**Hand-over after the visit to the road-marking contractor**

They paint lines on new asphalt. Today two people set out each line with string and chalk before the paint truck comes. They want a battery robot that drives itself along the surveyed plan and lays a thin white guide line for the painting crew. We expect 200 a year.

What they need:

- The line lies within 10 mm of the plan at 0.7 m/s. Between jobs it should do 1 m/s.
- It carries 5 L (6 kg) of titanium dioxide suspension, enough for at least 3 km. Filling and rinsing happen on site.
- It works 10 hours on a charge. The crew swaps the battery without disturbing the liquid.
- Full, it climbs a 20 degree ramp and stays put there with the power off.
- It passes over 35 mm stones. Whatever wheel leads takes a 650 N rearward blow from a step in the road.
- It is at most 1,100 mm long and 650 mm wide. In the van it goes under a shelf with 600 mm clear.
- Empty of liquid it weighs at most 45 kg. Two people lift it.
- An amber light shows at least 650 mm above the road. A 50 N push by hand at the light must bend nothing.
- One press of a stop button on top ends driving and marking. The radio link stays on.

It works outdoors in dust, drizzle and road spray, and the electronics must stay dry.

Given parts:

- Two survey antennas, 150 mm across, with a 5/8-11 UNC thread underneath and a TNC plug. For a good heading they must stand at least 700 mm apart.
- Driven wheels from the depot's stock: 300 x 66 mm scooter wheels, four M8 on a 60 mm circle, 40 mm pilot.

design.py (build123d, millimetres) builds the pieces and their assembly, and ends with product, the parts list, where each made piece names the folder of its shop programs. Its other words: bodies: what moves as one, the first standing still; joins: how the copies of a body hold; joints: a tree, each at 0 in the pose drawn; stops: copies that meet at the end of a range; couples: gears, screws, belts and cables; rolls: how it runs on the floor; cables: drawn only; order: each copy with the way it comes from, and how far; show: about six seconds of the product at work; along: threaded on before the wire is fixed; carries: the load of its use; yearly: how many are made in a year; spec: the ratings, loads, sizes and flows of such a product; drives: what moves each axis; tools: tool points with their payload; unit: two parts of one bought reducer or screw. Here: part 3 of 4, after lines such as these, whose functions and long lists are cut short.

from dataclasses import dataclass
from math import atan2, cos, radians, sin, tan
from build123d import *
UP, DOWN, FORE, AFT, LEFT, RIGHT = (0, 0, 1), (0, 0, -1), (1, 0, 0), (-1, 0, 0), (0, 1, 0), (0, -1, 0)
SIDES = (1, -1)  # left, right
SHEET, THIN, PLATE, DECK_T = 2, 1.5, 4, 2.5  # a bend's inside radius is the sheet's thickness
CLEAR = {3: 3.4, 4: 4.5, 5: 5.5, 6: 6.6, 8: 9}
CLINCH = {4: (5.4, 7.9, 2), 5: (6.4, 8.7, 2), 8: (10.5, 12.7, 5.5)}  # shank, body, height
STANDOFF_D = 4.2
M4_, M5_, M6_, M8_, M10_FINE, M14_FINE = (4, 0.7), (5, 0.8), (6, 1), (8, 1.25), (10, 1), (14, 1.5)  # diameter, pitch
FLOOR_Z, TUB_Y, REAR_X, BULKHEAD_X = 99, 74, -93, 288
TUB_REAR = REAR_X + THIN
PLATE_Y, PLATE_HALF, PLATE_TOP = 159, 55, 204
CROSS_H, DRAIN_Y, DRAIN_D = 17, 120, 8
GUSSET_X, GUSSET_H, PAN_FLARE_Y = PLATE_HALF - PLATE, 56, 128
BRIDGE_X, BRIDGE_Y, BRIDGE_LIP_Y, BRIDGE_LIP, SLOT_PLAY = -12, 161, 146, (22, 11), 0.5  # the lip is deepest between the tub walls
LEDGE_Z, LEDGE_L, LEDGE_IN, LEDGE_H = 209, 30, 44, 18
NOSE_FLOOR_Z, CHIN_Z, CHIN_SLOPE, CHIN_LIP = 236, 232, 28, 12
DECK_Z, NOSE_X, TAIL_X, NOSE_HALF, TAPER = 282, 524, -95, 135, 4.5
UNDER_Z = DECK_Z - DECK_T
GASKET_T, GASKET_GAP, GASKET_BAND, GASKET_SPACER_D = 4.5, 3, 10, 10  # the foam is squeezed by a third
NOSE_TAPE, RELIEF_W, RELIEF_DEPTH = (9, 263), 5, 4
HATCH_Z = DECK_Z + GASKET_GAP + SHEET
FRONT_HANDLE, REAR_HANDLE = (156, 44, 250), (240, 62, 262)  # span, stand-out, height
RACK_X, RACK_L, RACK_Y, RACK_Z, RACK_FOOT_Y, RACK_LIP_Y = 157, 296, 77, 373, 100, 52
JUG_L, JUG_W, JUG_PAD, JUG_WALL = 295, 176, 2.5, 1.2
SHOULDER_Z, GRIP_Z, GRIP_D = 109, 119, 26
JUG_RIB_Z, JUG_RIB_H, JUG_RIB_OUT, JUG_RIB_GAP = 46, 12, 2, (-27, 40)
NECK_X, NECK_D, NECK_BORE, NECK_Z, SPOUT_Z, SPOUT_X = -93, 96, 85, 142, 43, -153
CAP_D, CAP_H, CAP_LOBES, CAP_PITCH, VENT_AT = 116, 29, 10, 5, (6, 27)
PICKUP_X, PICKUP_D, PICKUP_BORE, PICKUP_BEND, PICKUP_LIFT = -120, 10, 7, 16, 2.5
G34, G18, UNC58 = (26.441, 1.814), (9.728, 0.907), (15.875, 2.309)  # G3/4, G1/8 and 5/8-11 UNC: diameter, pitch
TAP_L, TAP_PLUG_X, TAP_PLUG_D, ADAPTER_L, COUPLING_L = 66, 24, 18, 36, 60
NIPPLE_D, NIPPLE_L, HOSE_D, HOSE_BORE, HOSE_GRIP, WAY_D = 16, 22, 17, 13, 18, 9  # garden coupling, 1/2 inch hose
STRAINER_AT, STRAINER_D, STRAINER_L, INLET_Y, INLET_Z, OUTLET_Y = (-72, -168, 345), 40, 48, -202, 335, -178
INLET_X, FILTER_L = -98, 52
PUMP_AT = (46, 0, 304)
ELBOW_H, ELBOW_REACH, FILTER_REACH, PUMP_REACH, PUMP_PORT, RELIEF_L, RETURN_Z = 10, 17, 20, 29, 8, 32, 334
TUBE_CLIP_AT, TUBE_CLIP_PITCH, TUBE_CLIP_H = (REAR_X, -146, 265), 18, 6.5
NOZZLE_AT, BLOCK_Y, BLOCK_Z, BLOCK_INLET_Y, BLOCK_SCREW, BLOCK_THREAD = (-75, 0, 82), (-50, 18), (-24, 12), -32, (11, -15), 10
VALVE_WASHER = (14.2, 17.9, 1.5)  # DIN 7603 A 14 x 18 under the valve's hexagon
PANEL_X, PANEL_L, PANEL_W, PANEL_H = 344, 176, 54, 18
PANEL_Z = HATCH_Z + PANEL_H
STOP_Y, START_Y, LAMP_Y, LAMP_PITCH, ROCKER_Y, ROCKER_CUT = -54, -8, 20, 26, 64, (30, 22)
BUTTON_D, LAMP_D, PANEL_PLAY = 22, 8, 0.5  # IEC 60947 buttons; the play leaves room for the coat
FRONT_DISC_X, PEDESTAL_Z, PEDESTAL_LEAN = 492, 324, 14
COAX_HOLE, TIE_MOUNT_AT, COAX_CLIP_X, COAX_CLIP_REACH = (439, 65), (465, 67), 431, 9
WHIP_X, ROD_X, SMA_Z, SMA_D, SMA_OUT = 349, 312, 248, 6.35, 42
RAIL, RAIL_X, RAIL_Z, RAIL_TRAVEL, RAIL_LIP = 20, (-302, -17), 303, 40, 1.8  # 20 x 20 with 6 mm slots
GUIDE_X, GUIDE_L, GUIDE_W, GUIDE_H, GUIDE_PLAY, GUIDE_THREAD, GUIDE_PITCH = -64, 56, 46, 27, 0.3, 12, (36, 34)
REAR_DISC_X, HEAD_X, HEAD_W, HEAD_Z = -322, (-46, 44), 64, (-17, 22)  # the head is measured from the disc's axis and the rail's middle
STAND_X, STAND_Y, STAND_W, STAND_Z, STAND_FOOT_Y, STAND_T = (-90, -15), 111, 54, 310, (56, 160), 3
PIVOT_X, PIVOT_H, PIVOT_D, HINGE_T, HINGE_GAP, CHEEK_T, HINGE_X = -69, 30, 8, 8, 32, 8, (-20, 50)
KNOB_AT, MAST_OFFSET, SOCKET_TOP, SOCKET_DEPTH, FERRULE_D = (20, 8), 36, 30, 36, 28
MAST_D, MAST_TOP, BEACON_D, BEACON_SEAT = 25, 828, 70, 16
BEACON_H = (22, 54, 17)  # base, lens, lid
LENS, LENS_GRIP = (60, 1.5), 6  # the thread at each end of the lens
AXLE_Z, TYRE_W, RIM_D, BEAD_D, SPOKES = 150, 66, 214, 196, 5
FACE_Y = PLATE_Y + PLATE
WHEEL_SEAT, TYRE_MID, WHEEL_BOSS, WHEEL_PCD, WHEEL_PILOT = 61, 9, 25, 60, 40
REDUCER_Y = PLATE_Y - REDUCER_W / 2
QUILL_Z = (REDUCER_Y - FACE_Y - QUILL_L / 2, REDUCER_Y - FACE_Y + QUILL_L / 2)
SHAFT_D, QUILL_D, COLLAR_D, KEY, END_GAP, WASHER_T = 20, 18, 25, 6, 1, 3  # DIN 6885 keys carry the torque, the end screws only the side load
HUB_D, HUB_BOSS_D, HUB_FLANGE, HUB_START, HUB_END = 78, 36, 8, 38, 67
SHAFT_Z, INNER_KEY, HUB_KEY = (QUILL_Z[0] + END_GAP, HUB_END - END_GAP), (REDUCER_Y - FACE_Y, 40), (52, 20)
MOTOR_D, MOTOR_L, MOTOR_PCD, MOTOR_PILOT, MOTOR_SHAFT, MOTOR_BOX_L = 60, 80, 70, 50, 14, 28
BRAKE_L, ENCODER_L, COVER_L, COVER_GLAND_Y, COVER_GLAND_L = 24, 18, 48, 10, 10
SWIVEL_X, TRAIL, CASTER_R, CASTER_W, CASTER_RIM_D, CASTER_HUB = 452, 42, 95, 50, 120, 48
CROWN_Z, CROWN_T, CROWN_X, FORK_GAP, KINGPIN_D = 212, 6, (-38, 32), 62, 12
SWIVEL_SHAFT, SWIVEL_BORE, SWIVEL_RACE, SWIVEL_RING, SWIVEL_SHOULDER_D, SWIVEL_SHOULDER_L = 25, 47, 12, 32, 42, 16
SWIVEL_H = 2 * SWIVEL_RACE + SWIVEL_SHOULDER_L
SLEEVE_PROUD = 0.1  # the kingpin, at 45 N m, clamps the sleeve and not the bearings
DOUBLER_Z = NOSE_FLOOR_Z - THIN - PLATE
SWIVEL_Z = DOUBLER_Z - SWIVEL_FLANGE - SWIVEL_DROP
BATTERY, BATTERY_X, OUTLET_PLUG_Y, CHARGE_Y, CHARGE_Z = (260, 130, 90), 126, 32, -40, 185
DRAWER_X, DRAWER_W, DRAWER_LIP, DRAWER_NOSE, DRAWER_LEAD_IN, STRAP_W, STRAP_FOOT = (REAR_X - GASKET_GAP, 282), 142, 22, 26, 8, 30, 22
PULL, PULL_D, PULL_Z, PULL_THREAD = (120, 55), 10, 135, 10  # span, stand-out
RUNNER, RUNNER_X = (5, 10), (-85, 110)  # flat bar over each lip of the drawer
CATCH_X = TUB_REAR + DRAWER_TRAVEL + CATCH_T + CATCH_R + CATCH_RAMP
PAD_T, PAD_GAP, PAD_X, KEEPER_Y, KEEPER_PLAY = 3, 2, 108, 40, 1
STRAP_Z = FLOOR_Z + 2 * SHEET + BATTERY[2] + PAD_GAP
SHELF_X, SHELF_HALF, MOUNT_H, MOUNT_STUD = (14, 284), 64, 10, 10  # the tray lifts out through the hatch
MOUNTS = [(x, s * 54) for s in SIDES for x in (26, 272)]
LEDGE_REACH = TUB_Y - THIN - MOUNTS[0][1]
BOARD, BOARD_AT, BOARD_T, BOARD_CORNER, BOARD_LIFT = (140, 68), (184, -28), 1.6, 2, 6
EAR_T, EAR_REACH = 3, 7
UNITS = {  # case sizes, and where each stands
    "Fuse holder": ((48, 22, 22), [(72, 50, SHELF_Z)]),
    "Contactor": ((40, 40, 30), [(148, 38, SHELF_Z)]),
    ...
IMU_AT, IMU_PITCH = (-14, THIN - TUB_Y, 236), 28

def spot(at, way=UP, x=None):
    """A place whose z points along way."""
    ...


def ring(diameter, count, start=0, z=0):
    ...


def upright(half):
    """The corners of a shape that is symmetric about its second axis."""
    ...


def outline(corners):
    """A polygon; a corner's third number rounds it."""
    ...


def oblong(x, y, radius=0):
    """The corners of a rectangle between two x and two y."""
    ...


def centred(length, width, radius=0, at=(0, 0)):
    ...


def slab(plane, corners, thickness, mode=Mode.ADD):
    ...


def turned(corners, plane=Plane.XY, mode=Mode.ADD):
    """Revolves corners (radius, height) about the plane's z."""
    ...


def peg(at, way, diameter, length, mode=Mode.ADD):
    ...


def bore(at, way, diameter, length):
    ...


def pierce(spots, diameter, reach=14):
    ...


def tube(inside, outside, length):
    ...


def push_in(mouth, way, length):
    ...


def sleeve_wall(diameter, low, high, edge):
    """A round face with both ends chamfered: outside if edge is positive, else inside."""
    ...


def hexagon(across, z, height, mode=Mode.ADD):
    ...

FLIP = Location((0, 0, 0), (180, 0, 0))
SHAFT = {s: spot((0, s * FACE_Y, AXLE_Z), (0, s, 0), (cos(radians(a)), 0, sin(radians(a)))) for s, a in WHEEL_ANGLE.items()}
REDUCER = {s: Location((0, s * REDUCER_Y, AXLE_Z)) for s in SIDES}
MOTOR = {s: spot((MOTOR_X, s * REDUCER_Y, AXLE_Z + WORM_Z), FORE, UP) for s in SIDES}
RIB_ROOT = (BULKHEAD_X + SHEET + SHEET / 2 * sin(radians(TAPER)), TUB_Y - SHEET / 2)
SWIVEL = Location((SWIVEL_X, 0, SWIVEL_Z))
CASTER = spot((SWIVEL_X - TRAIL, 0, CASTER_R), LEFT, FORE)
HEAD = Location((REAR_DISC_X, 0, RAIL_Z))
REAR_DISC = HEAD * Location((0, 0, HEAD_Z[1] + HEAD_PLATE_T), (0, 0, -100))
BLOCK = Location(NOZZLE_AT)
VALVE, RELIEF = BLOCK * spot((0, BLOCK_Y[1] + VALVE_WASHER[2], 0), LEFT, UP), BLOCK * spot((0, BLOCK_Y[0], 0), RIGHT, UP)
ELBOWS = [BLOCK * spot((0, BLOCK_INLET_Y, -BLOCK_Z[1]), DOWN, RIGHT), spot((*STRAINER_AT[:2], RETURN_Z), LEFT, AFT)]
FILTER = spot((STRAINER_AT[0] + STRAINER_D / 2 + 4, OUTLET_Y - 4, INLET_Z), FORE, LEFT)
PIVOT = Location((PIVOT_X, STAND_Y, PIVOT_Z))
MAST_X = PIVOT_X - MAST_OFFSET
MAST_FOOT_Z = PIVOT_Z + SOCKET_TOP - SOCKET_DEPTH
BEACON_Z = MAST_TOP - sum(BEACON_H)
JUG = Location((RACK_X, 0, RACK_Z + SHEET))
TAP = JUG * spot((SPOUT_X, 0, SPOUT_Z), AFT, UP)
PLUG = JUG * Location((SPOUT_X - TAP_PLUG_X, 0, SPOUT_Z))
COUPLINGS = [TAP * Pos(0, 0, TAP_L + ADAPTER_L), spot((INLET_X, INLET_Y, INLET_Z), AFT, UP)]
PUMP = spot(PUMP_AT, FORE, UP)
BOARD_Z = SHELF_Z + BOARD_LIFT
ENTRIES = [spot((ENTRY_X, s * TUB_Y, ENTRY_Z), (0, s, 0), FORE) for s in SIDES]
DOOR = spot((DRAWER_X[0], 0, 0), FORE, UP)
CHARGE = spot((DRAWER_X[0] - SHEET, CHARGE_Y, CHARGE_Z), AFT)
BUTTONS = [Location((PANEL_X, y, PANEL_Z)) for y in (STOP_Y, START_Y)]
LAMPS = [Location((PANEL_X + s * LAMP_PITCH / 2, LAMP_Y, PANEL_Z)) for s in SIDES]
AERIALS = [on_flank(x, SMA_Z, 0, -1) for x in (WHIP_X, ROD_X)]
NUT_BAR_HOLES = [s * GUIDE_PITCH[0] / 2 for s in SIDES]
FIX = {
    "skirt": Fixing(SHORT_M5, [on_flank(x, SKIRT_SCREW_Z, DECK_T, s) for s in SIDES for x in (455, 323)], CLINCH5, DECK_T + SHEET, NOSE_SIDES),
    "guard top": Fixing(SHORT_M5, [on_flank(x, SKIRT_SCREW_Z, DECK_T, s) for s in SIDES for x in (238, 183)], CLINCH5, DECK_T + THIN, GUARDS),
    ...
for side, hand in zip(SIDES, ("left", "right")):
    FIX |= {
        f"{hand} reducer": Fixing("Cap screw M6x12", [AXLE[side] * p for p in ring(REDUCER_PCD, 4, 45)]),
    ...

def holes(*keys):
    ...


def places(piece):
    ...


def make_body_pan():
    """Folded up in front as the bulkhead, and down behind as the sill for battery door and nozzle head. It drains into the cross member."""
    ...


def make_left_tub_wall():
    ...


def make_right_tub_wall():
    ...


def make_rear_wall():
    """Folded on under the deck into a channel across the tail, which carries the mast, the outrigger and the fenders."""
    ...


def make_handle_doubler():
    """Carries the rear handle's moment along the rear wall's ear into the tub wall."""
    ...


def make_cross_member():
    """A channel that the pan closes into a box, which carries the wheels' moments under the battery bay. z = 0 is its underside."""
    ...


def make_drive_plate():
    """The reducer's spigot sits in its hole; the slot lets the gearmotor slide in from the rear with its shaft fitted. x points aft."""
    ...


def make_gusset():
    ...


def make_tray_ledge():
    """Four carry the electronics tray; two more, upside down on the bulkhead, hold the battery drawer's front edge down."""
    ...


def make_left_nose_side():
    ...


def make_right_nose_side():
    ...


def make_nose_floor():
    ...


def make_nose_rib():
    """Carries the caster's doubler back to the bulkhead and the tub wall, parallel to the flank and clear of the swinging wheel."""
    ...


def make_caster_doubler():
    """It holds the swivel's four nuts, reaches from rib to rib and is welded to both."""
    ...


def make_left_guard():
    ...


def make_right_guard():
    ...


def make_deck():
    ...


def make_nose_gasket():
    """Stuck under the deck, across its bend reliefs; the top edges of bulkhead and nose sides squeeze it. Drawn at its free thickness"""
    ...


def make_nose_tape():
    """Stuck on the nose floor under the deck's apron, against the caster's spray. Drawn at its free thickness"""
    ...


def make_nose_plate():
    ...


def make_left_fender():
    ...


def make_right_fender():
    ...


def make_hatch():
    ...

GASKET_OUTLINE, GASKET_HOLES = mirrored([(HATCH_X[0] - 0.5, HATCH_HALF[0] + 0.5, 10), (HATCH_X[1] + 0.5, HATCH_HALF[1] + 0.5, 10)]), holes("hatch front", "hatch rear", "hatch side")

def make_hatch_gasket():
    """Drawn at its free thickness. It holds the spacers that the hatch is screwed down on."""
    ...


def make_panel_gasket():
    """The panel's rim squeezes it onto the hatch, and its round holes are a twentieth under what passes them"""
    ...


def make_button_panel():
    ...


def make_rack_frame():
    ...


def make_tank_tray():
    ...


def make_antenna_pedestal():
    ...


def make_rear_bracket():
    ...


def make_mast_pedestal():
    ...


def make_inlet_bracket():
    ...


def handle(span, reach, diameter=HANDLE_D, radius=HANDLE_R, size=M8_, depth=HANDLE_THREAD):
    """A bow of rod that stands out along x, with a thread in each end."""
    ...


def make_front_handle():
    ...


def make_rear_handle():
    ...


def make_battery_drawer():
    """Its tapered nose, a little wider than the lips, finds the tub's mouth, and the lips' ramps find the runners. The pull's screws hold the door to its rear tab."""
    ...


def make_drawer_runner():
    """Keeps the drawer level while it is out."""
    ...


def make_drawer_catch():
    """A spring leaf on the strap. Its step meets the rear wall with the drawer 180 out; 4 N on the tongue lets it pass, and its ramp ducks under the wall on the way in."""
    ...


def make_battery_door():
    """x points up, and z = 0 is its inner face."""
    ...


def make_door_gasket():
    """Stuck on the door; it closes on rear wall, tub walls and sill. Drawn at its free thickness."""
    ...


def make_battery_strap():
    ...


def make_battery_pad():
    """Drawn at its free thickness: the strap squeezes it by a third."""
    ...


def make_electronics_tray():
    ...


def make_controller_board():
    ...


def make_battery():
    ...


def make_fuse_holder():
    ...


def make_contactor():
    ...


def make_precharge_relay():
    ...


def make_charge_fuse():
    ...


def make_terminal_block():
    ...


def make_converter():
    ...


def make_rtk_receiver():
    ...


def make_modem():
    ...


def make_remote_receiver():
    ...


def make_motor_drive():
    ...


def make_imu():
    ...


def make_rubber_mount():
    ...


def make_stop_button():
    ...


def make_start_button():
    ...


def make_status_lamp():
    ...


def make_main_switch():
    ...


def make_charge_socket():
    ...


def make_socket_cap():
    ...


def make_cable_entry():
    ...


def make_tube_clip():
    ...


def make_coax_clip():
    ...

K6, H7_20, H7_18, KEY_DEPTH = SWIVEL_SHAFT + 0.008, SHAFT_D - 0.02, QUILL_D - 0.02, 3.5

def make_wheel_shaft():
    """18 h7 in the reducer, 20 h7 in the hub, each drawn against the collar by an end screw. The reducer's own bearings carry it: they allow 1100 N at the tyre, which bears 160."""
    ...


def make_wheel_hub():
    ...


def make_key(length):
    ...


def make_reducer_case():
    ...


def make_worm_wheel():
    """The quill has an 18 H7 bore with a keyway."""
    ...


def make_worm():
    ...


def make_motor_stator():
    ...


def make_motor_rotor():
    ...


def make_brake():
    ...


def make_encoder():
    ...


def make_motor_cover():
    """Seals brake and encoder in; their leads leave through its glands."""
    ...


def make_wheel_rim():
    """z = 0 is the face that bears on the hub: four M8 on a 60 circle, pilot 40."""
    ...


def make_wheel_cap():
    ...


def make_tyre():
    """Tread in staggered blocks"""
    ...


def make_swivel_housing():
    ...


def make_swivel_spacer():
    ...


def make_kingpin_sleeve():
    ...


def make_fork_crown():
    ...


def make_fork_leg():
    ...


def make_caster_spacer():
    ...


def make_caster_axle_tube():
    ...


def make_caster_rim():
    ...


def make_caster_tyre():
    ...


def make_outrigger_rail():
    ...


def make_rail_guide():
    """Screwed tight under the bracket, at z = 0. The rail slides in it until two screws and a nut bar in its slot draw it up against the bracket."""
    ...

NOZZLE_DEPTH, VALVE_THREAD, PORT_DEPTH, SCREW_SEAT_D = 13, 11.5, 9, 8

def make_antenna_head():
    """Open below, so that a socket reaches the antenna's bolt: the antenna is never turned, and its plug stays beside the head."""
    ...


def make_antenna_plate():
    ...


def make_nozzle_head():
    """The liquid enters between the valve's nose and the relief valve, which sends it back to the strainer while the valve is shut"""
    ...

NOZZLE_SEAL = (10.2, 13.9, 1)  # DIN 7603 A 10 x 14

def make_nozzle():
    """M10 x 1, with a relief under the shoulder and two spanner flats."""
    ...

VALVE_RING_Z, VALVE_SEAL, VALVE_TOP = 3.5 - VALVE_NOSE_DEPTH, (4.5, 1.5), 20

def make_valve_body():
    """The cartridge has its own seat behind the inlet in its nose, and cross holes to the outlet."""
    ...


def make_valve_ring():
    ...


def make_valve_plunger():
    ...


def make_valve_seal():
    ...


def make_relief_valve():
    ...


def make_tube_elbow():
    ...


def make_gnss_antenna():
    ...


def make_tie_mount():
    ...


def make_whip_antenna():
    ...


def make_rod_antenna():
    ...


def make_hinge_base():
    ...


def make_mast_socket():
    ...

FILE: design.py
FERRULE_L, FERRULE_LIP_D, FERRULE_FLOOR, FERRULE_HOLE, GLUE_GAP = SOCKET_DEPTH + 5, 31, 3, 16, 0.05
FERRULE_OUTSIDE = [*sleeve_wall(FERRULE_D - 2 * GLUE_GAP, 0, SOCKET_DEPTH, 0.5)[:2], (FERRULE_D / 2 - GLUE_GAP, SOCKET_DEPTH), (FERRULE_LIP_D / 2, SOCKET_DEPTH), *sleeve_wall(FERRULE_LIP_D, 0, FERRULE_L, 0.5)[2:]]
FERRULE_INSIDE = [(FERRULE_HOLE / 2 + 0.5, 0), (FERRULE_HOLE / 2, 0.5), (FERRULE_HOLE / 2, FERRULE_FLOOR), (MAST_D / 2 + GLUE_GAP, FERRULE_FLOOR), *sleeve_wall(MAST_D + 2 * GLUE_GAP, 0, FERRULE_L, -0.5)[2:]]


def make_mast_ferrule():
    with BuildPart() as ferrule:
        turned([*FERRULE_OUTSIDE, *FERRULE_INSIDE[::-1]])
    return ferrule.part

def make_pivot_screw():
    with BuildPart() as screw:
        turned([(0, -49.5), (3, -49.5), (3, -40.05), (PIVOT_D / 2 - 0.01, -40.05), (PIVOT_D / 2 - 0.01, 0), (6.5, 0), (6.5, 5.5, 0.6), (0, 5.5)])
        hexagon(4, 2.5, 3, Mode.SUBTRACT)
    return screw.part


def make_star_knob():
    """z = 0 is the tip of its stud."""
    with BuildPart() as knob:
        with BuildSketch(Plane.XY.offset(20)):
            Circle(20)
            with PolarLocations(23, 6):
                Circle(7.5, mode=Mode.SUBTRACT)
        extrude(amount=10)
        fillet(knob.edges().filter_by(Axis.Z), 2.5)
        turned([(0, 0), (3, 0), (3, 12), (7, 12), (8, 20), (0, 20)])
    return knob.part


def make_beacon_base():
    with BuildPart() as base:
        turned([(MAST_D / 2 + 0.05, 0), (BEACON_D / 2 - 2, 0, 3), (BEACON_D / 2 - 1, BEACON_H[0]), (LENS[0] / 2, BEACON_H[0]), (LENS[0] / 2, BEACON_H[0] + LENS_GRIP), (12, BEACON_H[0] + LENS_GRIP), (12, BEACON_H[0] + 40, 3), (0, BEACON_H[0] + 40), (0, BEACON_SEAT), (MAST_D / 2 + 0.05, BEACON_SEAT)])
    return base.part


def make_beacon_lens():
    r, top = BEACON_D / 2, BEACON_H[1]
    with BuildPart() as lens:
        turned([(LENS[0] / 2, 0), (r + 0.5, 0), (r + 0.5, 10), (r - 1, 12), *[(r - 1 - k % 2 * 0.8, 18 + 3 * k) for k in range(11)], (r - 1, top), (LENS[0] / 2, top)])
    return lens.part


def make_beacon_lid():
    with BuildPart() as lid:
        turned([(0, -LENS_GRIP), (LENS[0] / 2, -LENS_GRIP), (LENS[0] / 2, 0), (BEACON_D / 2, 0), (BEACON_D / 2, BEACON_H[2] - 1.5, 3), (0, BEACON_H[2])])
    return lid.part


# ---------------------------------------------------------------- liquid


# x, how far the side is drawn in, top, half width of the top, rise of the bottom
JUG_ROWS = [(-JUG_L / 2, 20, 99, 56, 8), (-145, 12, 105, 64, 3), (-139, 5, 108, 70, 1), (-130, 1, 109, 74, 0), (-112, 0, 109, 75, 0), (-90, 0, 109, 75, 0), (-72, 0, 109, 75, 0), (-60, 0, 110, 75, 0), (-49, 0, 112, 74, 0), (-39, 0, 117, 69, 0),
            (-30, 0, 124, 60, 0), (-21, 0, 132, 51, 0), (-10, 0, 134, 47, 0), (0, 0, 129, 53, 0), (8, 0, 113, 68, 0), (16, 0, 96, 75, 0), (27, 0, 87, 76, 0), (43, 0, 85, 76, 0), (63, 0, 85, 76, 0),
            (78, 0, 88, 76, 0), (88, 0, 98, 75, 0), (96, 0, 115, 68, 0), (104, 0, 130, 54, 0), (114, 0, 135, 47, 0), (128, 2, 136, 43, 0), (138, 8, 134, 41, 1), (144, 16, 130, 37, 3), (JUG_L / 2, 26, 124, 32, 8)]


def jug_body(wall):
    """The jug's outside, or with a wall the room in it."""
    sections = []
    for k, (x, inset, top, crown, bottom) in enumerate(JUG_ROWS):
        before, after, half = JUG_ROWS[max(k - 1, 0)], JUG_ROWS[min(k + 1, len(JUG_ROWS) - 1)], JUG_W / 2 - inset - wall
        slope = atan2(after[2] - before[2], after[0] - before[0])
        side = [(half, JUG_PAD + bottom + wall, 10), (half, min(top - 16, 96) - wall / 2, 18), (crown - wall / 2, top - wall, 14)]
        sections.append((Plane.YZ.offset(x + wall * sin(slope)) * outline(upright(side))).face().outer_wire())
    return Solid.make_loft(sections)


def jug_ribs():
    """A bead round each end, just over the tray's rim."""
    with BuildPart() as ribs:
        slab(Plane.XY.offset(JUG_RIB_Z), centred(JUG_L + 2 * JUG_RIB_OUT, JUG_W + 2 * JUG_RIB_OUT, 27), JUG_RIB_H)
        slab(Plane.XY.offset(JUG_RIB_Z), oblong(JUG_RIB_GAP, (-JUG_W, JUG_W)), JUG_RIB_H, Mode.SUBTRACT)
        fillet(ribs.edges().filter_by(Plane.XY), 4)
    return ribs.part


def make_jug():
    with BuildPart() as jug:
        add(jug_body(0))
        add(jug_ribs())
        peg((NECK_X, 0, SHOULDER_Z - 10), UP, NECK_D, NECK_Z - SHOULDER_Z + 10)
        peg((-6, 0, GRIP_Z), FORE, GRIP_D, 116)
        peg((SPOUT_X, 0, SPOUT_Z), FORE, 34, 10)
        slab(Plane.XY, centred(230, 130, 20), JUG_PAD + 1)
        add(jug_body(JUG_WALL), mode=Mode.SUBTRACT)
        bore((-8, 0, GRIP_Z), FORE, GRIP_D - 2 * JUG_WALL, 120)
        bore((NECK_X, 0, SHOULDER_Z - 10), UP, NECK_BORE, 60)
        bore((SPOUT_X, 0, SPOUT_Z), FORE, G34[0], 13)
    return jug.part


PICKUP_Z = JUG_PAD + JUG_WALL + PICKUP_LIFT


def make_pickup_tube():
    """The outlet lies 40 over the jug's floor; the pump draws the rest through this elbow. Drawn at its free size: the tap's bore squeezes it by a tenth."""
    with BuildPart() as pickup:
        with BuildLine() as path:
            FilletPolyline((SPOUT_X, 0, SPOUT_Z), (PICKUP_X, 0, SPOUT_Z), (PICKUP_X, 0, PICKUP_Z), radius=PICKUP_BEND)
        with BuildSketch(Plane((SPOUT_X, 0, SPOUT_Z), z_dir=FORE)) as section:
            Circle(PICKUP_D / 2)
            Circle(PICKUP_BORE / 2, mode=Mode.SUBTRACT)
        sweep(section.sketch, path=path.line)
    return pickup.part


def make_jug_cap():
    """z = 0 lies on the neck's rim."""
    with BuildPart() as cap:
        with BuildSketch(Plane.XY.offset(-4)):
            Circle(CAP_D / 2 + 1)
            with PolarLocations(CAP_D / 2 + 36, CAP_LOBES):
                Circle(39, mode=Mode.SUBTRACT)
        extrude(amount=6)
        turned([(0, 4), (44, 4), (47, 2), (53, 2), (52, 4 - CAP_H, 1), (0, 4 - CAP_H)])
        bore((0, 0, 0), DOWN, NECK_D, CAP_H)
        bore((*VENT_AT, 0), UP, 12, 4)
    return cap.part


def make_vent_plug():
    with BuildPart() as plug:
        turned([(1, -6), (6, -6), (6, 0), (12, 0), (12, 7, 2), (1, 8)])
    return plug.part


def nipple(plane):
    """The plug of a garden coupling, with the groove that its catch drops into."""
    r = NIPPLE_D / 2
    turned([(0, 0), (r, 0), (r, 5), (r - 1, 5), (r - 1, 9), (r, 9), (r, NIPPLE_L - 2), (r - 1, NIPPLE_L), (0, NIPPLE_L)], plane)


def make_tap_body():
    """z points away from the jug and x up."""
    with BuildPart() as tap:
        turned([(0, -12), (G34[0] / 2, -12), (G34[0] / 2, 0), (17, 0), (17, 4), (13, 5), (13, TAP_L - 4), (15, TAP_L - 4), (15, TAP_L), (G34[0] / 2, TAP_L), (G34[0] / 2, TAP_L + 11), (0, TAP_L + 11)])
        peg((-15, 0, TAP_PLUG_X), FORE, 28, 39)
        bore((0, 0, -12), UP, WAY_D, TAP_L + 23)
        bore((-11, 0, TAP_PLUG_X), FORE, TAP_PLUG_D, 35)
        slab(Plane((20, 0, TAP_PLUG_X), UP, FORE), oblong((-2, 15), (-2, 15)), 4, Mode.SUBTRACT)  # the quarter in which the lever's lug moves
    return tap.part


def make_tap_lever():
    with BuildPart() as lever:
        turned([(0, -11), (TAP_PLUG_D / 2, -11), (TAP_PLUG_D / 2, 24), (14, 24), (14, 40, 4), (0, 41)])
        slab(Plane.XZ.offset(-6), [(0, 27), (0, 40), (-40, 48, 3), (-44, 37, 3)], 12)
        slab(Plane.XY.offset(20.5), oblong((-13, 0), (-2, 2)), 4)
        bore((-10, 0, 0), FORE, WAY_D, 20)
    return lever.part


def make_tap_adapter():
    with BuildPart() as adapter:
        turned([(G34[0] / 2, 0), (17, 0, 1), (17, 7), (15, 9), (15, 20), (17, 22), (17, 29), (13, ADAPTER_L), (0, ADAPTER_L), (0, 11), (G34[0] / 2, 11)])
        nipple(Plane.XY.offset(ADAPTER_L))
        bore((0, 0, 0), UP, WAY_D, ADAPTER_L + NIPPLE_L)
    return adapter.part


NUT_THREAD, NUT_Z = (24, 2), 36


def make_coupling_body():
    r, seat = NIPPLE_D / 2, COUPLING_L - HOSE_GRIP
    with BuildPart() as body:
        turned([(r, 0), (15, 0), (15, 1), (14, 1), (14, 24), (16.5, 24), (16.5, NUT_Z), (NUT_THREAD[0] / 2, NUT_Z), (NUT_THREAD[0] / 2, seat), (HOSE_BORE / 2, seat), (HOSE_BORE / 2, COUPLING_L - 3), (WAY_D / 2, COUPLING_L - 3), (WAY_D / 2, NIPPLE_L), (r, NIPPLE_L), (r, 9), (r - 0.4, 9), (r - 0.4, 8), (r, 6)])
    return body.part


def make_coupling_sleeve():
    with BuildPart() as sleeve:
        turned([(14, 1), (18, 1, 1), (18, 5), (16.5, 9), (16.5, 16), (18, 20), (18, 24, 1), (14, 24)])
        for s in SIDES:
            slab(Plane((s * 14.5, 0, 12.5), UP, (s, 0, 0)), centred(19, 13, 6), 5)  # thumb pads
    return sleeve.part


def make_coupling_nut():
    seat = COUPLING_L - HOSE_GRIP
    with BuildPart() as nut:
        turned([(HOSE_D / 2, seat), (NUT_THREAD[0] / 2, seat), (NUT_THREAD[0] / 2, NUT_Z), (16.5, NUT_Z, 1), (16.5, COUPLING_L - 7, 4), (12, COUPLING_L, 1), (HOSE_D / 2, COUPLING_L)])
        pierce(ring(35, 12, 0, COUPLING_L - 9), 4, 9)
    return nut.part


HOSE_LOOP = [(-232, -22, 408), (-268, -102, 366), (-238, -182, 338)]


def make_hose():
    start, end = ((c * Pos(0, 0, COUPLING_L - HOSE_GRIP)).position for c in COUPLINGS)
    straight = [Vector(AFT) * HOSE_GRIP * k / 3 for k in range(5)]
    with BuildPart() as hose:
        with BuildLine() as path:
            Spline(*[start + v for v in straight], *HOSE_LOOP, *[end + v for v in reversed(straight)], tangents=(AFT, FORE))
        with BuildSketch(Plane(start, z_dir=AFT)) as section:
            Circle(HOSE_D / 2)
            Circle(HOSE_BORE / 2, mode=Mode.SUBTRACT)
        sweep(section.sketch, path=path.line)
    return hose.part


def make_inlet_strainer():
    """Its axis runs along -y from the bracket."""
    x, y, z = STRAINER_AT
    inlet, outlet, r = Vector(0, INLET_Y - y, INLET_Z - z), Vector(0, OUTLET_Y - y - 4, INLET_Z - z), STRAINER_D / 2
    with BuildPart() as strainer:
        turned([(0, 0), (r, 0, 4), (r, STRAINER_L, 6), (0, STRAINER_L)], Plane.XZ)
        peg(inlet, AFT, 24, x - INLET_X)
        nipple(Plane(inlet + (INLET_X - x, 0, 0), z_dir=AFT))
        peg(outlet, FORE, 16, r + 4)
        turned(oblong((0, r - 3), (9, STRAINER_L - 4)), Plane.XZ, Mode.SUBTRACT)
        bore(inlet, AFT, WAY_D, 60)
        bore(outlet, FORE, G18[0], 30)
        bore((0, 0, RETURN_Z - z), RIGHT, G18[0], PORT_DEPTH)
        for s in SIDES:
            bore((s * 9, 0, 0), RIGHT, 4, 7.5)
    return strainer.part


def make_line_filter():
    with BuildPart() as line_filter:
        turned([(0, -7), (G18[0] / 2, -7), (G18[0] / 2, 0), (12, 0, 3), (12, FILTER_L - 15, 2), (9, FILTER_L - 13), (9, FILTER_L, 1), (0, FILTER_L)])
        push_in((FILTER_REACH, 0, FILTER_L - 7), FORE, FILTER_REACH)
        turned([(0, -7), (2.5, -7), (2.5, 3), (10, 3), (10, FILTER_L - 18), (3, FILTER_L - 15), (3, FILTER_L - 3), (0, FILTER_L - 3)], mode=Mode.SUBTRACT)
    return line_filter.part


def make_pump_head():
    """z points forward and x up; both sockets point to the right."""
    with BuildPart() as head:
        turned([(0, -18), (16, -18, 3), (16, 0), (0, 0)])
        for s in SIDES:
            push_in((s * PUMP_PORT, PUMP_REACH, -PUMP_PORT), LEFT, PUMP_REACH - 6)
        bore((0, 0, 0), DOWN, 26, 15)
    return head.part


def make_pump_motor():
    drop = PUMP_AT[2] - HATCH_Z
    with BuildPart() as motor:
        turned([(1.55, 0), (16, 0), (16, 12), (14, 12), (14, 42, 2), (0, 42), (0, 10), (1.55, 10)])
        slab(Plane((-drop, 0, 22), UP, FORE), centred(16, 54, 4), EAR_T + 0.001)
        slab(Plane((-drop, 0, 22), UP, FORE), centred(16, 16), 8)
        slab(Plane.XY.offset(42), centred(6, 9, 1), 4)
        pierce([spot((-drop, s * 21, 22), FORE) for s in SIDES], CLEAR[4], 4)
    return motor.part


def make_pump_rotor():
    with BuildPart() as rotor:
        peg((0, 0, -14.9), UP, 3, 24.8)
        peg((0, 0, -14), UP, 18, 2)
        for p in ring(14, 3, 0, -13):
            peg(p.position, UP, 7, 11)
    return rotor.part


# ---------------------------------------------------------------- standard parts


def button_screw(d, length):
    head, high, key = {3: (5.7, 1.65, 2), 4: (7.6, 2.2, 2.5), 5: (9.5, 2.75, 3), 6: (10.5, 3.3, 4), 8: (14, 4.4, 5)}[d]
    with BuildPart() as screw:
        turned([(0, -length), (d / 2 - 0.4, -length), (d / 2, 0.4 - length), (d / 2, 0), (head / 2, 0), (head / 2, high * 0.2), (head * 0.36, high * 0.9, head * 0.3), (head * 0.22, high), (0, high)])
        hexagon(key, high * 0.4, high, Mode.SUBTRACT)
    return screw.part


def cap_screw(d, length):
    head, key = {4: (7, 3), 6: (10, 5)}[d]
    with BuildPart() as screw:
        turned([(0, -length), (d / 2 - 0.4, -length), (d / 2, 0.4 - length), (d / 2, 0), (head / 2, 0), (head / 2, d * 0.9), (head / 2 - d * 0.1, d), (0, d)])
        hexagon(key, d * 0.45, d, Mode.SUBTRACT)
    return screw.part


def hex_bolt(d, length, across, high):
    with BuildPart() as bolt:
        hexagon(across, 0, high)
        peg((0, 0, 0), DOWN, d, length)
    return bolt.part


def hex_nut(d, across, high, collar=0):
    with BuildPart() as nut:
        hexagon(across, 0, high)
        if collar:
            peg((0, 0, high), UP, across * 0.93, collar)
        bore((0, 0, 0), UP, d, high + collar)
    return nut.part


def clinch_nut(d):
    shank, body, height = CLINCH[d]
    with BuildPart() as nut:
        turned([(d / 2, -0.9), (shank / 2, -0.9), (shank / 2, 0), (body / 2, 0), (body / 2, height), (d / 2, height)])
    return nut.part


def stud(d, length):
    with BuildPart() as part:
        peg((0, 0, 0), UP, d, length)
    return part.part


def slot_nut(length, holes_at):
    with BuildPart() as nut:
        slab(Plane.YZ.offset(-length / 2), upright([(2.9, -1.2), (2.9, 0), (5, 0), (5, 1.4), (3, 3.4)]), length)
        pierce([Pos(x, 0) for x in holes_at], M4_[0], 4)
    return nut.part


def make_grommet(hole, sheet, cable):
    with BuildPart() as grommet:
        turned([(cable / 2, 1.5), (hole / 2 + 1, 1.5, 0.7), (hole / 2 + 1, 0), (hole / 2, 0), (hole / 2, -sheet), (hole / 2 + 0.7, -sheet), (hole / 2 - 0.5, -sheet - 2), (cable / 2, -sheet - 2)])
    return grommet.part


if __name__ == "__main__":
    m5x8, m5x10, m5x12, m5x16, m4x5, m4x8, m4x12, m3x6 = (button_screw(*size) for size in ((5, 8), (5, 10), (5, 12), (5, 16), (4, 5), (4, 8), (4, 12), (3, 6)))
    m8x16, m8x20, m8x35 = (button_screw(8, length) for length in (16, 20, 35))
    m6x16, cap4x16, cap6x12 = button_screw(6, 16), cap_screw(4, 16), cap_screw(6, 12)
    clinch4, clinch5, clinch8, lock4, lock12 = clinch_nut(4), clinch_nut(5), clinch_nut(8), hex_nut(4, 7, 3.2, 1.8), hex_nut(12, 18, 10.8, 3.6)
    drive_plate, gusset, ledge, rack_frame, fork_leg = make_drive_plate(), make_gusset(), make_tray_ledge(), make_rack_frame(), make_fork_leg()
    shaft, hub, rim, tyre = make_wheel_shaft(), make_wheel_hub(), make_wheel_rim(), make_tyre()
    reducer, worm_wheel, worm, stator, rotor, brake, encoder = make_reducer_case(), make_worm_wheel(), make_worm(), make_motor_stator(), make_motor_rotor(), make_brake(), make_encoder()
    caster_races = [CASTER * Pos(0, 0, z) for z in (-CASTER_HUB / 2, CASTER_HUB / 2 - 8)]
    disc, lamp, mount, t_nut = make_gnss_antenna(), make_status_lamp(), make_rubber_mount(), slot_nut(10, [0])
    under_sheet, under_panel = Pos(0, 0, -SHEET) * FLIP, Pos(0, 0, -THIN) * FLIP
    ledges = [*[Location((x, y, LEDGE_Z), (0, 0, 180 * (y < 0))) for x, y in MOUNTS], *[spot((BULKHEAD_X - LEDGE_REACH, s * KEEPER_Y, FLOOR_Z + SHEET + KEEPER_PLAY), DOWN, LEFT) for s in SIDES]]
    stands = {name: [Location(at) for at in unit[1]] for name, unit in UNITS.items()}
    spacers = [p * Pos(0, 0, -SHEET - GASKET_GAP) for p in [*GASKET_HOLES, *holes("door top", "door foot")]]
    antenna_bolts = [Location((FRONT_DISC_X, 0, PEDESTAL_Z - SHEET)), HEAD * Pos(0, 0, HEAD_Z[1])]
    assembly = Compound(children=[
        Location() * make_body_pan(),  # Body pan-1
        Location() * make_left_tub_wall(),  # Left tub wall-1
        Location() * make_right_tub_wall(),  # Right tub wall-1
        Location() * make_rear_wall(),  # Rear wall-1
        *[Plane((TUB_REAR + (s < 0) * PLATE, 0, REAR_HANDLE[2]), (0, s, 0), (s, 0, 0)).location * make_handle_doubler() for s in SIDES],  # Handle doubler
        Location((0, 0, FLOOR_Z - SHEET - CROSS_H)) * make_cross_member(),  # Cross member-1
        *[spot((0, y, AXLE_Z), LEFT, AFT) * drive_plate for y in (PLATE_Y, -FACE_Y)],  # Drive plate
        *[Plane((GUSSET_X + (s < 0) * PLATE, 0, FLOOR_Z), (0, s, 0), (s, 0, 0)).location * gusset for s in SIDES],  # Gusset
        *[p * ledge for p in ledges],  # Tray ledge
        *[Location((RUNNER_X[0], s * (TUB_Y - THIN - RUNNER[0] / 2), FLOOR_Z + DRAWER_LIP + KEEPER_PLAY + RUNNER[1] / 2)) * make_drawer_runner() for s in SIDES],  # Drawer runner
        Location() * make_left_nose_side(),  # Left nose side-1
        Location() * make_right_nose_side(),  # Right nose side-1
        Location() * make_nose_floor(),  # Nose floor-1
        *[Location((RIB_ROOT[0], s * RIB_ROOT[1], 0), (0, 0, -s * TAPER)) * make_nose_rib() for s in SIDES],  # Nose rib
        Location((SWIVEL_X, 0, DOUBLER_Z)) * make_caster_doubler(),  # Caster doubler-1
        Location() * make_left_guard(),  # Left guard-1
        Location() * make_right_guard(),  # Right guard-1
        Location() * make_deck(),  # Deck-1
        Location() * make_nose_plate(),  # Nose plate-1
        Location() * make_nose_gasket(),  # Nose gasket-1
        Location((NOSE_X - SLOT_PLAY - NOSE_TAPE[0] / 2, 0, NOSE_FLOOR_Z)) * make_nose_tape(),  # Nose tape-1
        Location() * make_left_fender(),  # Left fender-1
        Location() * make_right_fender(),  # Right fender-1
        Location() * make_hatch(),  # Hatch-1
        Location() * make_hatch_gasket(),  # Hatch gasket-1
        *[p * tube(CLEAR[5], GASKET_SPACER_D, GASKET_GAP) for p in spacers],  # Hatch spacer
        Location((PANEL_X, 0, HATCH_Z)) * make_panel_gasket(),  # Panel gasket-1
        Location((PANEL_X, 0, PANEL_Z - THIN)) * make_button_panel(),  # Button panel-1
        *[Location((RACK_X, 0, 0), (0, 0, a)) * rack_frame for a in (0, 180)],  # Rack frame
        Location((RACK_X, 0, RACK_Z)) * make_tank_tray(),  # Tank tray-1
        Location() * make_antenna_pedestal(),  # Antenna pedestal-1
        Location() * make_rear_bracket(),  # Rear bracket-1
        Location() * make_mast_pedestal(),  # Mast pedestal-1
        Location() * make_inlet_bracket(),  # Inlet bracket-1
        Location((NOSE_X + SHEET, 0, FRONT_HANDLE[2])) * make_front_handle(),  # Front handle-1
        Location((REAR_X, 0, REAR_HANDLE[2]), (0, 0, 180)) * make_rear_handle(),  # Rear handle-1
        Location() * make_battery_drawer(),  # Battery drawer-1
        DOOR * make_battery_door(),  # Battery door-1
        DOOR * make_door_gasket(),  # Door gasket-1
        Location((DRAWER_X[0] - SHEET, 0, PULL_Z), (0, 0, 180)) * handle(*PULL, PULL_D, 15, M5_, PULL_THREAD),  # Drawer pull-1
        Location((CATCH_X, 0, STRAP_Z)) * make_drawer_catch(),  # Drawer catch-1
        Location((BATTERY_X, 0, FLOOR_Z + SHEET)) * make_battery_strap(),  # Battery strap-1
        *[Location((BATTERY_X + s * PAD_X, 0, FLOOR_Z + SHEET + BATTERY[2] + PAD_GAP)) * make_battery_pad() for s in SIDES],  # Battery pad
        Location((BATTERY_X, 0, FLOOR_Z + SHEET)) * make_battery(),  # Battery-1
        Location() * make_electronics_tray(),  # Electronics tray-1
        Location((*BOARD_AT, BOARD_Z)) * make_controller_board(),  # Controller board-1
        stands["Fuse holder"][0] * make_fuse_holder(),  # Fuse holder-1
        stands["Contactor"][0] * make_contactor(),  # Contactor-1
        stands["Precharge relay"][0] * make_precharge_relay(),  # Precharge relay-1
        stands["Charge fuse"][0] * make_charge_fuse(),  # Charge fuse-1
        stands["Terminal block"][0] * make_terminal_block(),  # Terminal block-1
        stands["Converter"][0] * make_converter(),  # Converter-1
        stands["RTK receiver"][0] * make_rtk_receiver(),  # RTK receiver-1
        stands["Modem"][0] * make_modem(),  # Modem-1
        stands["Remote receiver"][0] * make_remote_receiver(),  # Remote receiver-1
        *[p * make_motor_drive() for p in stands["Motor drive"]],  # Motor drive
        spot(IMU_AT, LEFT, FORE) * make_imu(),  # Inertial unit-1
        BUTTONS[0] * make_stop_button(),  # Stop button-1
        BUTTONS[1] * make_start_button(),  # Start button-1
        *[p * under_panel * hex_nut(BUTTON_D, 25, 4) for p in BUTTONS],  # Button nut
        *[p * lamp for p in LAMPS],  # Status lamp
        *[p * under_panel * hex_nut(LAMP_D, 12, 3) for p in LAMPS],  # Lamp nut
        Location((PANEL_X, ROCKER_Y, PANEL_Z)) * make_main_switch(),  # Main switch-1
        CHARGE * make_charge_socket(),  # Charge socket-1
        CHARGE * under_sheet * hex_nut(16, 19, 3),  # Socket nut-1
        CHARGE * make_socket_cap(),  # Socket cap-1
        *[p * make_cable_entry() for p in ENTRIES],  # Cable entry
        spot(TUBE_CLIP_AT, AFT, LEFT) * make_tube_clip(),  # Tube clip-1
        spot((COAX_CLIP_X, 0, UNDER_Z), DOWN, AFT) * make_coax_clip(),  # Coax clip-1
        Location((*TIE_MOUNT_AT, DECK_Z)) * make_tie_mount(),  # Tie mount-1
        Location((*COAX_HOLE, DECK_Z)) * make_grommet(14, DECK_T, 3),  # Deck grommet-1
        *[REDUCER[s] * reducer for s in SIDES],  # Reducer case
        *[SHAFT[s] * Pos(0, 0, REDUCER_Y - FACE_Y) * worm_wheel for s in SIDES],  # Worm wheel
        *[MOTOR[s] * worm for s in SIDES],  # Worm
        *[MOTOR[s] * stator for s in SIDES],  # Motor stator
        *[MOTOR[s] * rotor for s in SIDES],  # Motor rotor
        *[MOTOR[s] * Pos(0, 0, MOTOR_L) * brake for s in SIDES],  # Motor brake
        *[MOTOR[s] * Pos(0, 0, MOTOR_L + BRAKE_L) * encoder for s in SIDES],  # Encoder
        *[MOTOR[s] * Pos(0, 0, MOTOR_L) * make_motor_cover() for s in SIDES],  # Motor cover
        *[SHAFT[s] * shaft for s in SIDES],  # Wheel shaft
        *[SHAFT[s] * Pos(0, 0, QUILL_Z[0] - WASHER_T) * tube(6.4, 25, WASHER_T) for s in SIDES],  # Shaft washer
        *[SHAFT[s] * Pos(QUILL_D / 2 - KEY_DEPTH, 0, INNER_KEY[0]) * make_key(INNER_KEY[1]) for s in SIDES],  # Reducer key
        *[SHAFT[s] * Pos(SHAFT_D / 2 - KEY_DEPTH, 0, HUB_KEY[0]) * make_key(HUB_KEY[1]) for s in SIDES],  # Hub key
        *[SHAFT[s] * hub for s in SIDES],  # Wheel hub
        *[SHAFT[s] * Pos(0, 0, HUB_END) * tube(8.4, 30, WASHER_T) for s in SIDES],  # Hub washer
        *[SHAFT[s] * Pos(0, 0, WHEEL_SEAT) * rim for s in SIDES],  # Wheel rim
        *[SHAFT[s] * Pos(0, 0, WHEEL_SEAT + WHEEL_BOSS - 2) * make_wheel_cap() for s in SIDES],  # Wheel cap
        *[SHAFT[s] * Pos(0, 0, WHEEL_SEAT + TYRE_MID) * tyre for s in SIDES],  # Tyre
        SWIVEL * make_swivel_housing(),  # Swivel housing-1
        SWIVEL * Pos(0, 0, SWIVEL_RACE) * make_swivel_spacer(),  # Swivel spacer-1

        *[SWIVEL * Pos(0, 0, z) * tube(SWIVEL_RING + 0.1, SWIVEL_BORE, SWIVEL_RACE) for z in (0, SWIVEL_H - SWIVEL_RACE)],  # Swivel bearing outer
        *[SWIVEL * Pos(0, 0, z) * tube(SWIVEL_SHAFT, SWIVEL_RING, SWIVEL_RACE) for z in (0, SWIVEL_H - SWIVEL_RACE)],  # Swivel bearing inner
        SWIVEL * make_kingpin_sleeve(),  # Kingpin sleeve-1
        *[Location((SWIVEL_X, 0, z)) * tube(13, 30, WASHER_T) for z in (SWIVEL_Z + SWIVEL_H + SLEEVE_PROUD, CROWN_Z - CROWN_T - WASHER_T)],  # Kingpin washer
        Location((SWIVEL_X, 0, CROWN_Z - CROWN_T)) * make_fork_crown(),  # Fork crown-1
        *[spot((SWIVEL_X - TRAIL, y, CASTER_R), RIGHT, FORE) * fork_leg for y in (FORK_GAP / 2 + PLATE, -FORK_GAP / 2)],  # Fork leg
        *[CASTER * Pos(0, 0, z) * make_caster_spacer() for z in (-FORK_GAP / 2, CASTER_HUB / 2)],  # Caster spacer
        CASTER * Pos(0, 0, 8 - CASTER_HUB / 2) * make_caster_axle_tube(),  # Caster axle tube-1
        *[p * tube(17.2, 28, 8) for p in caster_races],  # Caster bearing outer
        *[p * tube(12, 17.1, 8) for p in caster_races],  # Caster bearing inner
        CASTER * make_caster_rim(),  # Caster rim-1
        CASTER * make_caster_tyre(),  # Caster tyre-1
        Location((RAIL_X[0], 0, RAIL_Z)) * make_outrigger_rail(),  # Outrigger rail-1
        Location((GUIDE_X, 0, RAIL_Z + RAIL / 2)) * make_rail_guide(),  # Rail guide-1
        Location((GUIDE_X, 0, RAIL_Z + RAIL / 2 - RAIL_LIP)) * FLIP * slot_nut(50, NUT_BAR_HOLES),  # Nut bar-1
        HEAD * make_antenna_head(),  # Antenna head-1
        HEAD * Pos(0, 0, HEAD_Z[1]) * make_antenna_plate(),  # Antenna plate-1
        BLOCK * make_nozzle_head(),  # Nozzle head-1
        BLOCK * Pos(0, 0, BLOCK_Z[0] - NOZZLE_SEAL[2]) * make_nozzle(),  # Nozzle-1
        BLOCK * Pos(0, 0, BLOCK_Z[0] - NOZZLE_SEAL[2]) * tube(*NOZZLE_SEAL),  # Nozzle washer-1
        VALVE * FLIP * tube(*VALVE_WASHER),  # Valve washer-1
        VALVE * make_valve_body(),  # Valve body-1
        VALVE * make_valve_plunger(),  # Valve plunger-1
        VALVE * make_valve_seal(),  # Valve seal-1
        VALVE * Pos(0, 0, VALVE_RING_Z) * make_valve_ring(),  # Valve O-ring-1
        RELIEF * make_relief_valve(),  # Relief valve-1
        *[p * make_tube_elbow() for p in ELBOWS],  # Tube elbow
        *[p * FLIP * hex_bolt(UNC58[0], 16, 24, 10) for p in antenna_bolts],  # Antenna bolt
        Location((FRONT_DISC_X, 0, PEDESTAL_Z), (0, 0, 165)) * disc,  # GNSS antenna-1
        REAR_DISC * disc,  # GNSS antenna-2
        AERIALS[0] * make_whip_antenna(),  # Whip antenna-1
        AERIALS[1] * make_rod_antenna(),  # Rod antenna-1
        *[p * under_sheet * hex_nut(SMA_D, 8, 2) for p in AERIALS],  # SMA nut
        PIVOT * make_hinge_base(),  # Hinge base-1
        PIVOT * make_mast_socket(),  # Mast socket-1
        PIVOT * spot((0, HINGE_GAP / 2 + CHEEK_T, 0), LEFT) * make_pivot_screw(),  # Pivot screw-1
        PIVOT * spot((KNOB_AT[0], HINGE_GAP / 2, KNOB_AT[1]), LEFT) * make_star_knob(),  # Star knob-1
        Location((MAST_X, STAND_Y, MAST_FOOT_Z)) * make_mast_ferrule(),  # Mast ferrule-1
        Location((MAST_X, STAND_Y, MAST_FOOT_Z + FERRULE_FLOOR)) * tube(MAST_D - 3, MAST_D, BEACON_Z + BEACON_SEAT - MAST_FOOT_Z - FERRULE_FLOOR),  # Mast tube-1
        Location((MAST_X, STAND_Y, BEACON_Z)) * make_beacon_base(),  # Beacon base-1
        Location((MAST_X, STAND_Y, BEACON_Z + BEACON_H[0])) * make_beacon_lens(),  # Beacon lens-1
        Location((MAST_X, STAND_Y, MAST_TOP - BEACON_H[2])) * make_beacon_lid(),  # Beacon lid-1
        JUG * make_jug(),  # Jug-1
        JUG * Pos(NECK_X, 0, NECK_Z) * make_jug_cap(),  # Jug cap-1
        JUG * Pos(NECK_X + VENT_AT[0], VENT_AT[1], NECK_Z + 4) * make_vent_plug(),  # Vent plug-1
        TAP * make_tap_body(),  # Tap body-1
        JUG * make_pickup_tube(),  # Pickup tube-1
        PLUG * make_tap_lever(),  # Tap lever-1
        TAP * Pos(0, 0, TAP_L) * make_tap_adapter(),  # Tap adapter-1
        *[p * make_coupling_body() for p in COUPLINGS],  # Coupling body
        *[p * make_coupling_sleeve() for p in COUPLINGS],  # Coupling sleeve
        *[p * make_coupling_nut() for p in COUPLINGS],  # Coupling nut
        Location() * make_hose(),  # Hose-1
        Location(STRAINER_AT) * make_inlet_strainer(),  # Inlet strainer-1
        FILTER * make_line_filter(),  # Line filter-1
        PUMP * make_pump_head(),  # Pump head-1
        PUMP * make_pump_motor(),  # Pump motor-1
        PUMP * make_pump_rotor(),  # Pump rotor-1
        *[p * m3x6 for p in places("Button screw M3x6")],  # Button screw M3x6
        *[p * m4x5 for p in places("Button screw M4x5")],  # Button screw M4x5
        *[p * m4x8 for p in places("Button screw M4x8")],  # Button screw M4x8
        *[p * m4x12 for p in places("Button screw M4x12")],  # Button screw M4x12
        *[p * m5x8 for p in places("Button screw M5x8")],  # Button screw M5x8
        *[p * m5x10 for p in places("Button screw M5x10")],  # Button screw M5x10
        *[p * m5x12 for p in places("Button screw M5x12")],  # Button screw M5x12
        *[p * m5x16 for p in places("Button screw M5x16")],  # Button screw M5x16
        *[p * m6x16 for p in places("Button screw M6x16")],  # Button screw M6x16
        *[p * m8x16 for p in places("Button screw M8x16")],  # Button screw M8x16
        *[p * m8x20 for p in places("Button screw M8x20")],  # Button screw M8x20
        *[p * m8x35 for p in places("Button screw M8x35")],  # Button screw M8x35
        *[p * cap4x16 for p in places("Cap screw M4x16")],  # Cap screw M4x16
        *[p * cap6x12 for p in places("Cap screw M6x12")],  # Cap screw M6x12
        *[p * hex_bolt(12, 70, 18, 7.5) for p in places("Bolt M12x70")],  # Bolt M12x70
        *[p * hex_bolt(12, 90, 18, 7.5) for p in places("Axle bolt M12x90")],  # Axle bolt M12x90
        *[p * FLIP * stud(4, 12) for p in places("Stud M4x12")],  # Stud M4x12
        *[p * Pos(0, 0, 8) * FLIP * tube(3, STANDOFF_D, 8) for p in places("Standoff M3x8")],  # Standoff M3x8
        *[p * Pos(0, 0, 18) * FLIP * tube(3, STANDOFF_D, 18) for p in places("Standoff M3x18")],  # Standoff M3x18
        *[p * clinch4 for p in places("Clinch nut M4")],  # Clinch nut M4
        *[p * clinch5 for p in places("Clinch nut M5")],  # Clinch nut M5
        *[p * clinch8 for p in places("Clinch nut M8")],  # Clinch nut M8
        *[p * lock4 for p in places("Lock nut M4")],  # Lock nut M4
        *[p * lock12 for p in places("Lock nut M12")],  # Lock nut M12
        *[p * t_nut for p in places("T-nut M4")],  # T-nut M4
        *[p * mount for p in places("Rubber mount")],  # Rubber mount
    ])

# ---------------------------------------------------------------- product

BLACK, YELLOW, ANODISED, ZINC = "black paint", "#f5cf12 paint", "black anodised", "zinc steel"
STEEL, AL_SHEET, AL_BAR = "mild steel S235", "aluminium 5052-H32", "aluminium 6061-T6"
MADE = {
    (STEEL, BLACK): ["Body pan", "Left tub wall", "Right tub wall", "Rear wall", "Handle doubler", "Cross member", "Drive plate", "Gusset", "Tray ledge", "Left nose side", "Right nose side", "Nose floor", "Nose rib", "Caster doubler", "Left guard",
                     "Right guard", "Nose plate", "Button panel", "Drawer runner", "Inlet bracket", "Fork crown", "Fork leg"],
    (AL_SHEET, YELLOW): ["Deck", "Left fender", "Right fender", "Hatch", "Tank tray", "Antenna pedestal", "Rear bracket"],
    (STEEL, YELLOW): ["Mast pedestal"],
    (AL_SHEET, BLACK): ["Battery drawer", "Battery door", "Rack frame", "Antenna plate"],
    ("stainless spring steel 301", "stainless steel"): ["Drawer catch"],
    ("aluminium 6061-T4", BLACK): ["Front handle", "Rear handle"],
    (AL_SHEET, "aluminium"): ["Battery strap", "Electronics tray"],
    (AL_BAR, ANODISED): ["Swivel housing", "Antenna head", "Nozzle head", "Rail guide", "Hinge base", "Mast socket"],
    (AL_BAR, "aluminium"): ["Mast ferrule"],
    ("aluminium 6063-T6", "aluminium"): ["Outrigger rail"],
    ("steel C45", ZINC): ["Wheel shaft", "Wheel hub"],
    ("stainless steel 303", "stainless steel"): ["Swivel spacer", "Kingpin sleeve", "Caster spacer", "Caster axle tube", "Nozzle"],
    ("foam", "black rubber"): ["Hatch gasket", "Panel gasket", "Nose gasket", "Door gasket"],  # closed-cell EPDM
    ("FR4", "green"): ["Controller board"],
}
pieces = {name: {"folder": name.lower().replace(" ", "_"), "material": material, "finish": finish} for (material, finish), names in MADE.items() for name in names}


def thread(d, pitch, start, end, male=False):
    return {"male": male, "d": d, "pitch": pitch, "from": list(start), "to": list(end)}


def z_thread(size, start, end, male=False, at=(0, 0)):
    return thread(*size, (*at, start), (*at, end), male)


def bought(what, material, finish, grams, *threads, **more):
    return {"bought": what, "material": material, "finish": finish, "grams": grams, **({"threads": list(threads)} if threads else {}), **more}


GREEN, GREY, DARK, RED, WHITE = "#3f9a2e paint", "#9a9a9e plastic", "black plastic", "#e0584c plastic", "#f2f0ea plastic"
WORM_GEAR = "worm reducer NMRV 040, 40:1, hollow 18 mm output, input flange for a 60 mm servo motor"
SERVO = "brushless servo motor 48 V 200 W 3000 rpm, 60 mm flange, IP65, with spring-applied 24 V 0.32 N m brake and 1000-line encoder"
WHEEL = "12 inch cast scooter wheel with pneumatic tyre 300 x 66"
CASTER_WHEEL = "scooter wheel with solid tyre 200 x 50"
BEACON = "LED signal light 70 mm amber 12 V 2 W"
PUMP_UNIT = "peristaltic pump with gear motor 12 V 6 W, 20 to 150 mL/min, with 6 mm push-in ports and a sealed plug"
VALVE_UNIT = "cartridge solenoid valve 12 V 4 W, normally closed, M14 x 1.5, 2.5 mm seat, FKM seals"
NECK_THREAD, NECK_GRIP = (NECK_D, CAP_PITCH), CAP_H - 4
TAP_UNIT, QUICK = "plug tap G3/4 with gasket", "garden quick coupling with clamp nut for 1/2 inch hose"
for name in {f.screw for f in FIX.values()} | {f.nut for f in FIX.values()}:
    kind, _, size = name.rpartition(" ")
    standard = {"Button screw": "ISO7380", "Cap screw": "ISO4762", "Bolt": "ISO4017", "Lock nut": "ISO10511", "Clinch nut": "CLINCH", "Stud": "STUD", "Standoff": "STANDOFF"}.get(kind)
    if standard and name != "Clinch nut M8":
        pieces[name] = {"bought": f"{standard} {size}", **({"material": "stainless steel 304", "finish": "stainless steel"} if "screw" in kind else {})}
for name, size in (("Swivel", 6005), ("Caster", 6001)):
    pieces |= {f"{name} bearing {race}": {"bought": f"BEARING {size}"} for race in ("outer", "inner")}
pieces |= {
    "Cable entry": bought("split cable gland frame IP65 for an 86 x 24 cut-out, with gasket and four slit grommets", "PA6", DARK, 55),
    "Tube clip": bought("twin clip for 6 mm tubes", "PA6", DARK, 2), "Coax clip": bought("cable clip for a 3 mm cable", "PA6", DARK, 0.5), "Tie mount": bought("self-adhesive cable tie mount 16 x 16", "PA6", "#55565a plastic", 1),
    "Kingpin washer": bought("hardened washer 13 x 30 x 3", "steel", ZINC, 13),
    "Clinch nut M8": bought("self-clinching nut M8 for a 10.5 hole", "steel", ZINC, 3.5, z_thread(M8_, CLINCH[8][2], -0.9)),
    "Axle bolt M12x90": bought("hexagon bolt ISO 4014 M12 x 90, 8.8", "steel", ZINC, 95, z_thread((12, 1.75), -60, -90, True)),  # the bearings sit on its plain shank
    "Hatch spacer": bought("spacer ring 5.5 x 10 x 3", "aluminium", "aluminium", 0.4),
    "Nozzle washer": bought("sealing washer DIN 7603 A 10 x 14 x 1", "PA6", WHITE, 0.1),
    "Valve washer": bought("sealing washer DIN 7603 A 14 x 18 x 1.5", "PA6", WHITE, 0.2),
    "Battery pad": bought("self-adhesive foam pad 30 x 30 x 3", "foam", "black rubber", 0.5),
    "Nose tape": bought("self-adhesive closed-cell EPDM foam tape 9 x 4.5", "foam", "black rubber", 1.5),
    "Drawer pull": bought("bow handle 120 x 60, 10 mm rod, M5", "aluminium", ANODISED, 45, *[thread(*M5_, (0, s * PULL[0] / 2, 0), (PULL_THREAD, s * PULL[0] / 2, 0)) for s in SIDES]),
    "Nut bar": bought("slot nut bar 50 long with two M4, for 6 mm slots", "steel", ZINC, 12, *[z_thread(M4_, -1.2, 3.4, at=(x, 0)) for x in NUT_BAR_HOLES]),
    "T-nut M4": bought("slot nut M4 for 6 mm slots", "steel", ZINC, 2, z_thread(M4_, -1.2, 3.4)),
    "Rubber mount": bought("rubber mount 15 x 10 with two studs M4 x 10", "rubber NR", "black rubber", 7, z_thread(M4_, 0, -MOUNT_STUD, True), z_thread(M4_, MOUNT_H, MOUNT_H + MOUNT_STUD, True)),
    "Battery": bought("lithium-ion battery 48 V 15 Ah with protection circuit and thermistor", "ABS", "#2458b8 plastic", 4400),
    "Fuse holder": bought("fuse holder with 30 A 58 V fuse", "PA6", DARK, 35),
    "Contactor": bought("DC contactor 48 V 50 A with auxiliary contact, coil 12 V 3 W", "PA6", DARK, 110),
    "Precharge relay": bought("precharge relay module 60 V with 47 ohm 10 W resistor, coil 12 V 0.4 W", "PA6", DARK, 30),
    "Charge fuse": bought("fuse module with 5 A 58 V fuse and blocking diode", "PA6", DARK, 20),
    "Terminal block": bought("fused distribution block 58 V, two 15 A blade fuses and a negative bus", "PA6", GREY, 45),
    "Converter": bought("DC-DC converter 48 V to 12 V 5 A with input fuse", "aluminium", "aluminium", 90),
    "RTK receiver": bought("dual-antenna RTK GNSS receiver module 5 V 1.5 W", "aluminium", "aluminium", 70),
    "Modem": bought("4G modem module 12 V 2 W, 10 W in bursts", "aluminium", "aluminium", 45),
    "Remote receiver": bought("2.4 GHz remote control receiver 5 V 0.3 W", "ABS", DARK, 15),
    "Motor drive": bought("brushless servo drive 48 V 10 A, 20 A peak, IP65, with CAN, safe torque off input and brake output", "aluminium", ANODISED, 280),
    "Inertial unit": bought("inertial sensor module 5 V 0.2 W", "aluminium", "#c0281e paint", 30, *[z_thread(M4_, 0, 8, at=(s * IMU_PITCH / 2, 0)) for s in SIDES]),
    "Stop button": bought("emergency stop button 22 mm, two normally closed contacts, 10 A", "PA6", RED, 45, z_thread((BUTTON_D, 1), 0, -12, True)),
    "Start button": bought("push button 22 mm, normally open, 3 A", "PA6", "#14977f plastic", 25, z_thread((BUTTON_D, 1), 0, -12, True)),
    "Button nut": bought("panel nut M22 x 1", "PA6", DARK, 2, z_thread((BUTTON_D, 1), 0, 4)),
    "Status lamp": bought("LED indicator lamp 8 mm 5 V 10 mA", "PC", "#bfe0c8 plastic", 4, z_thread((LAMP_D, 0.75), 0, -10, True)),
    "Lamp nut": bought("panel nut M8 x 0.75", "brass", "chrome", 2, z_thread((LAMP_D, 0.75), 0, 3)),
    "Main switch": bought("splash-proof snap-in rocker switch 30 A 60 V DC", "PA6", DARK, 16),
    "Charge socket": bought("charging socket M16 with panel seal, two poles, 5 A", "brass", "chrome", 18, z_thread((16, 1), 0, -8, True), z_thread((16, 1), 2, 9, True)),
    "Socket cap": bought("sealing screw cap M16 x 1", "PA6", DARK, 2, z_thread((16, 1), 3, 9)),
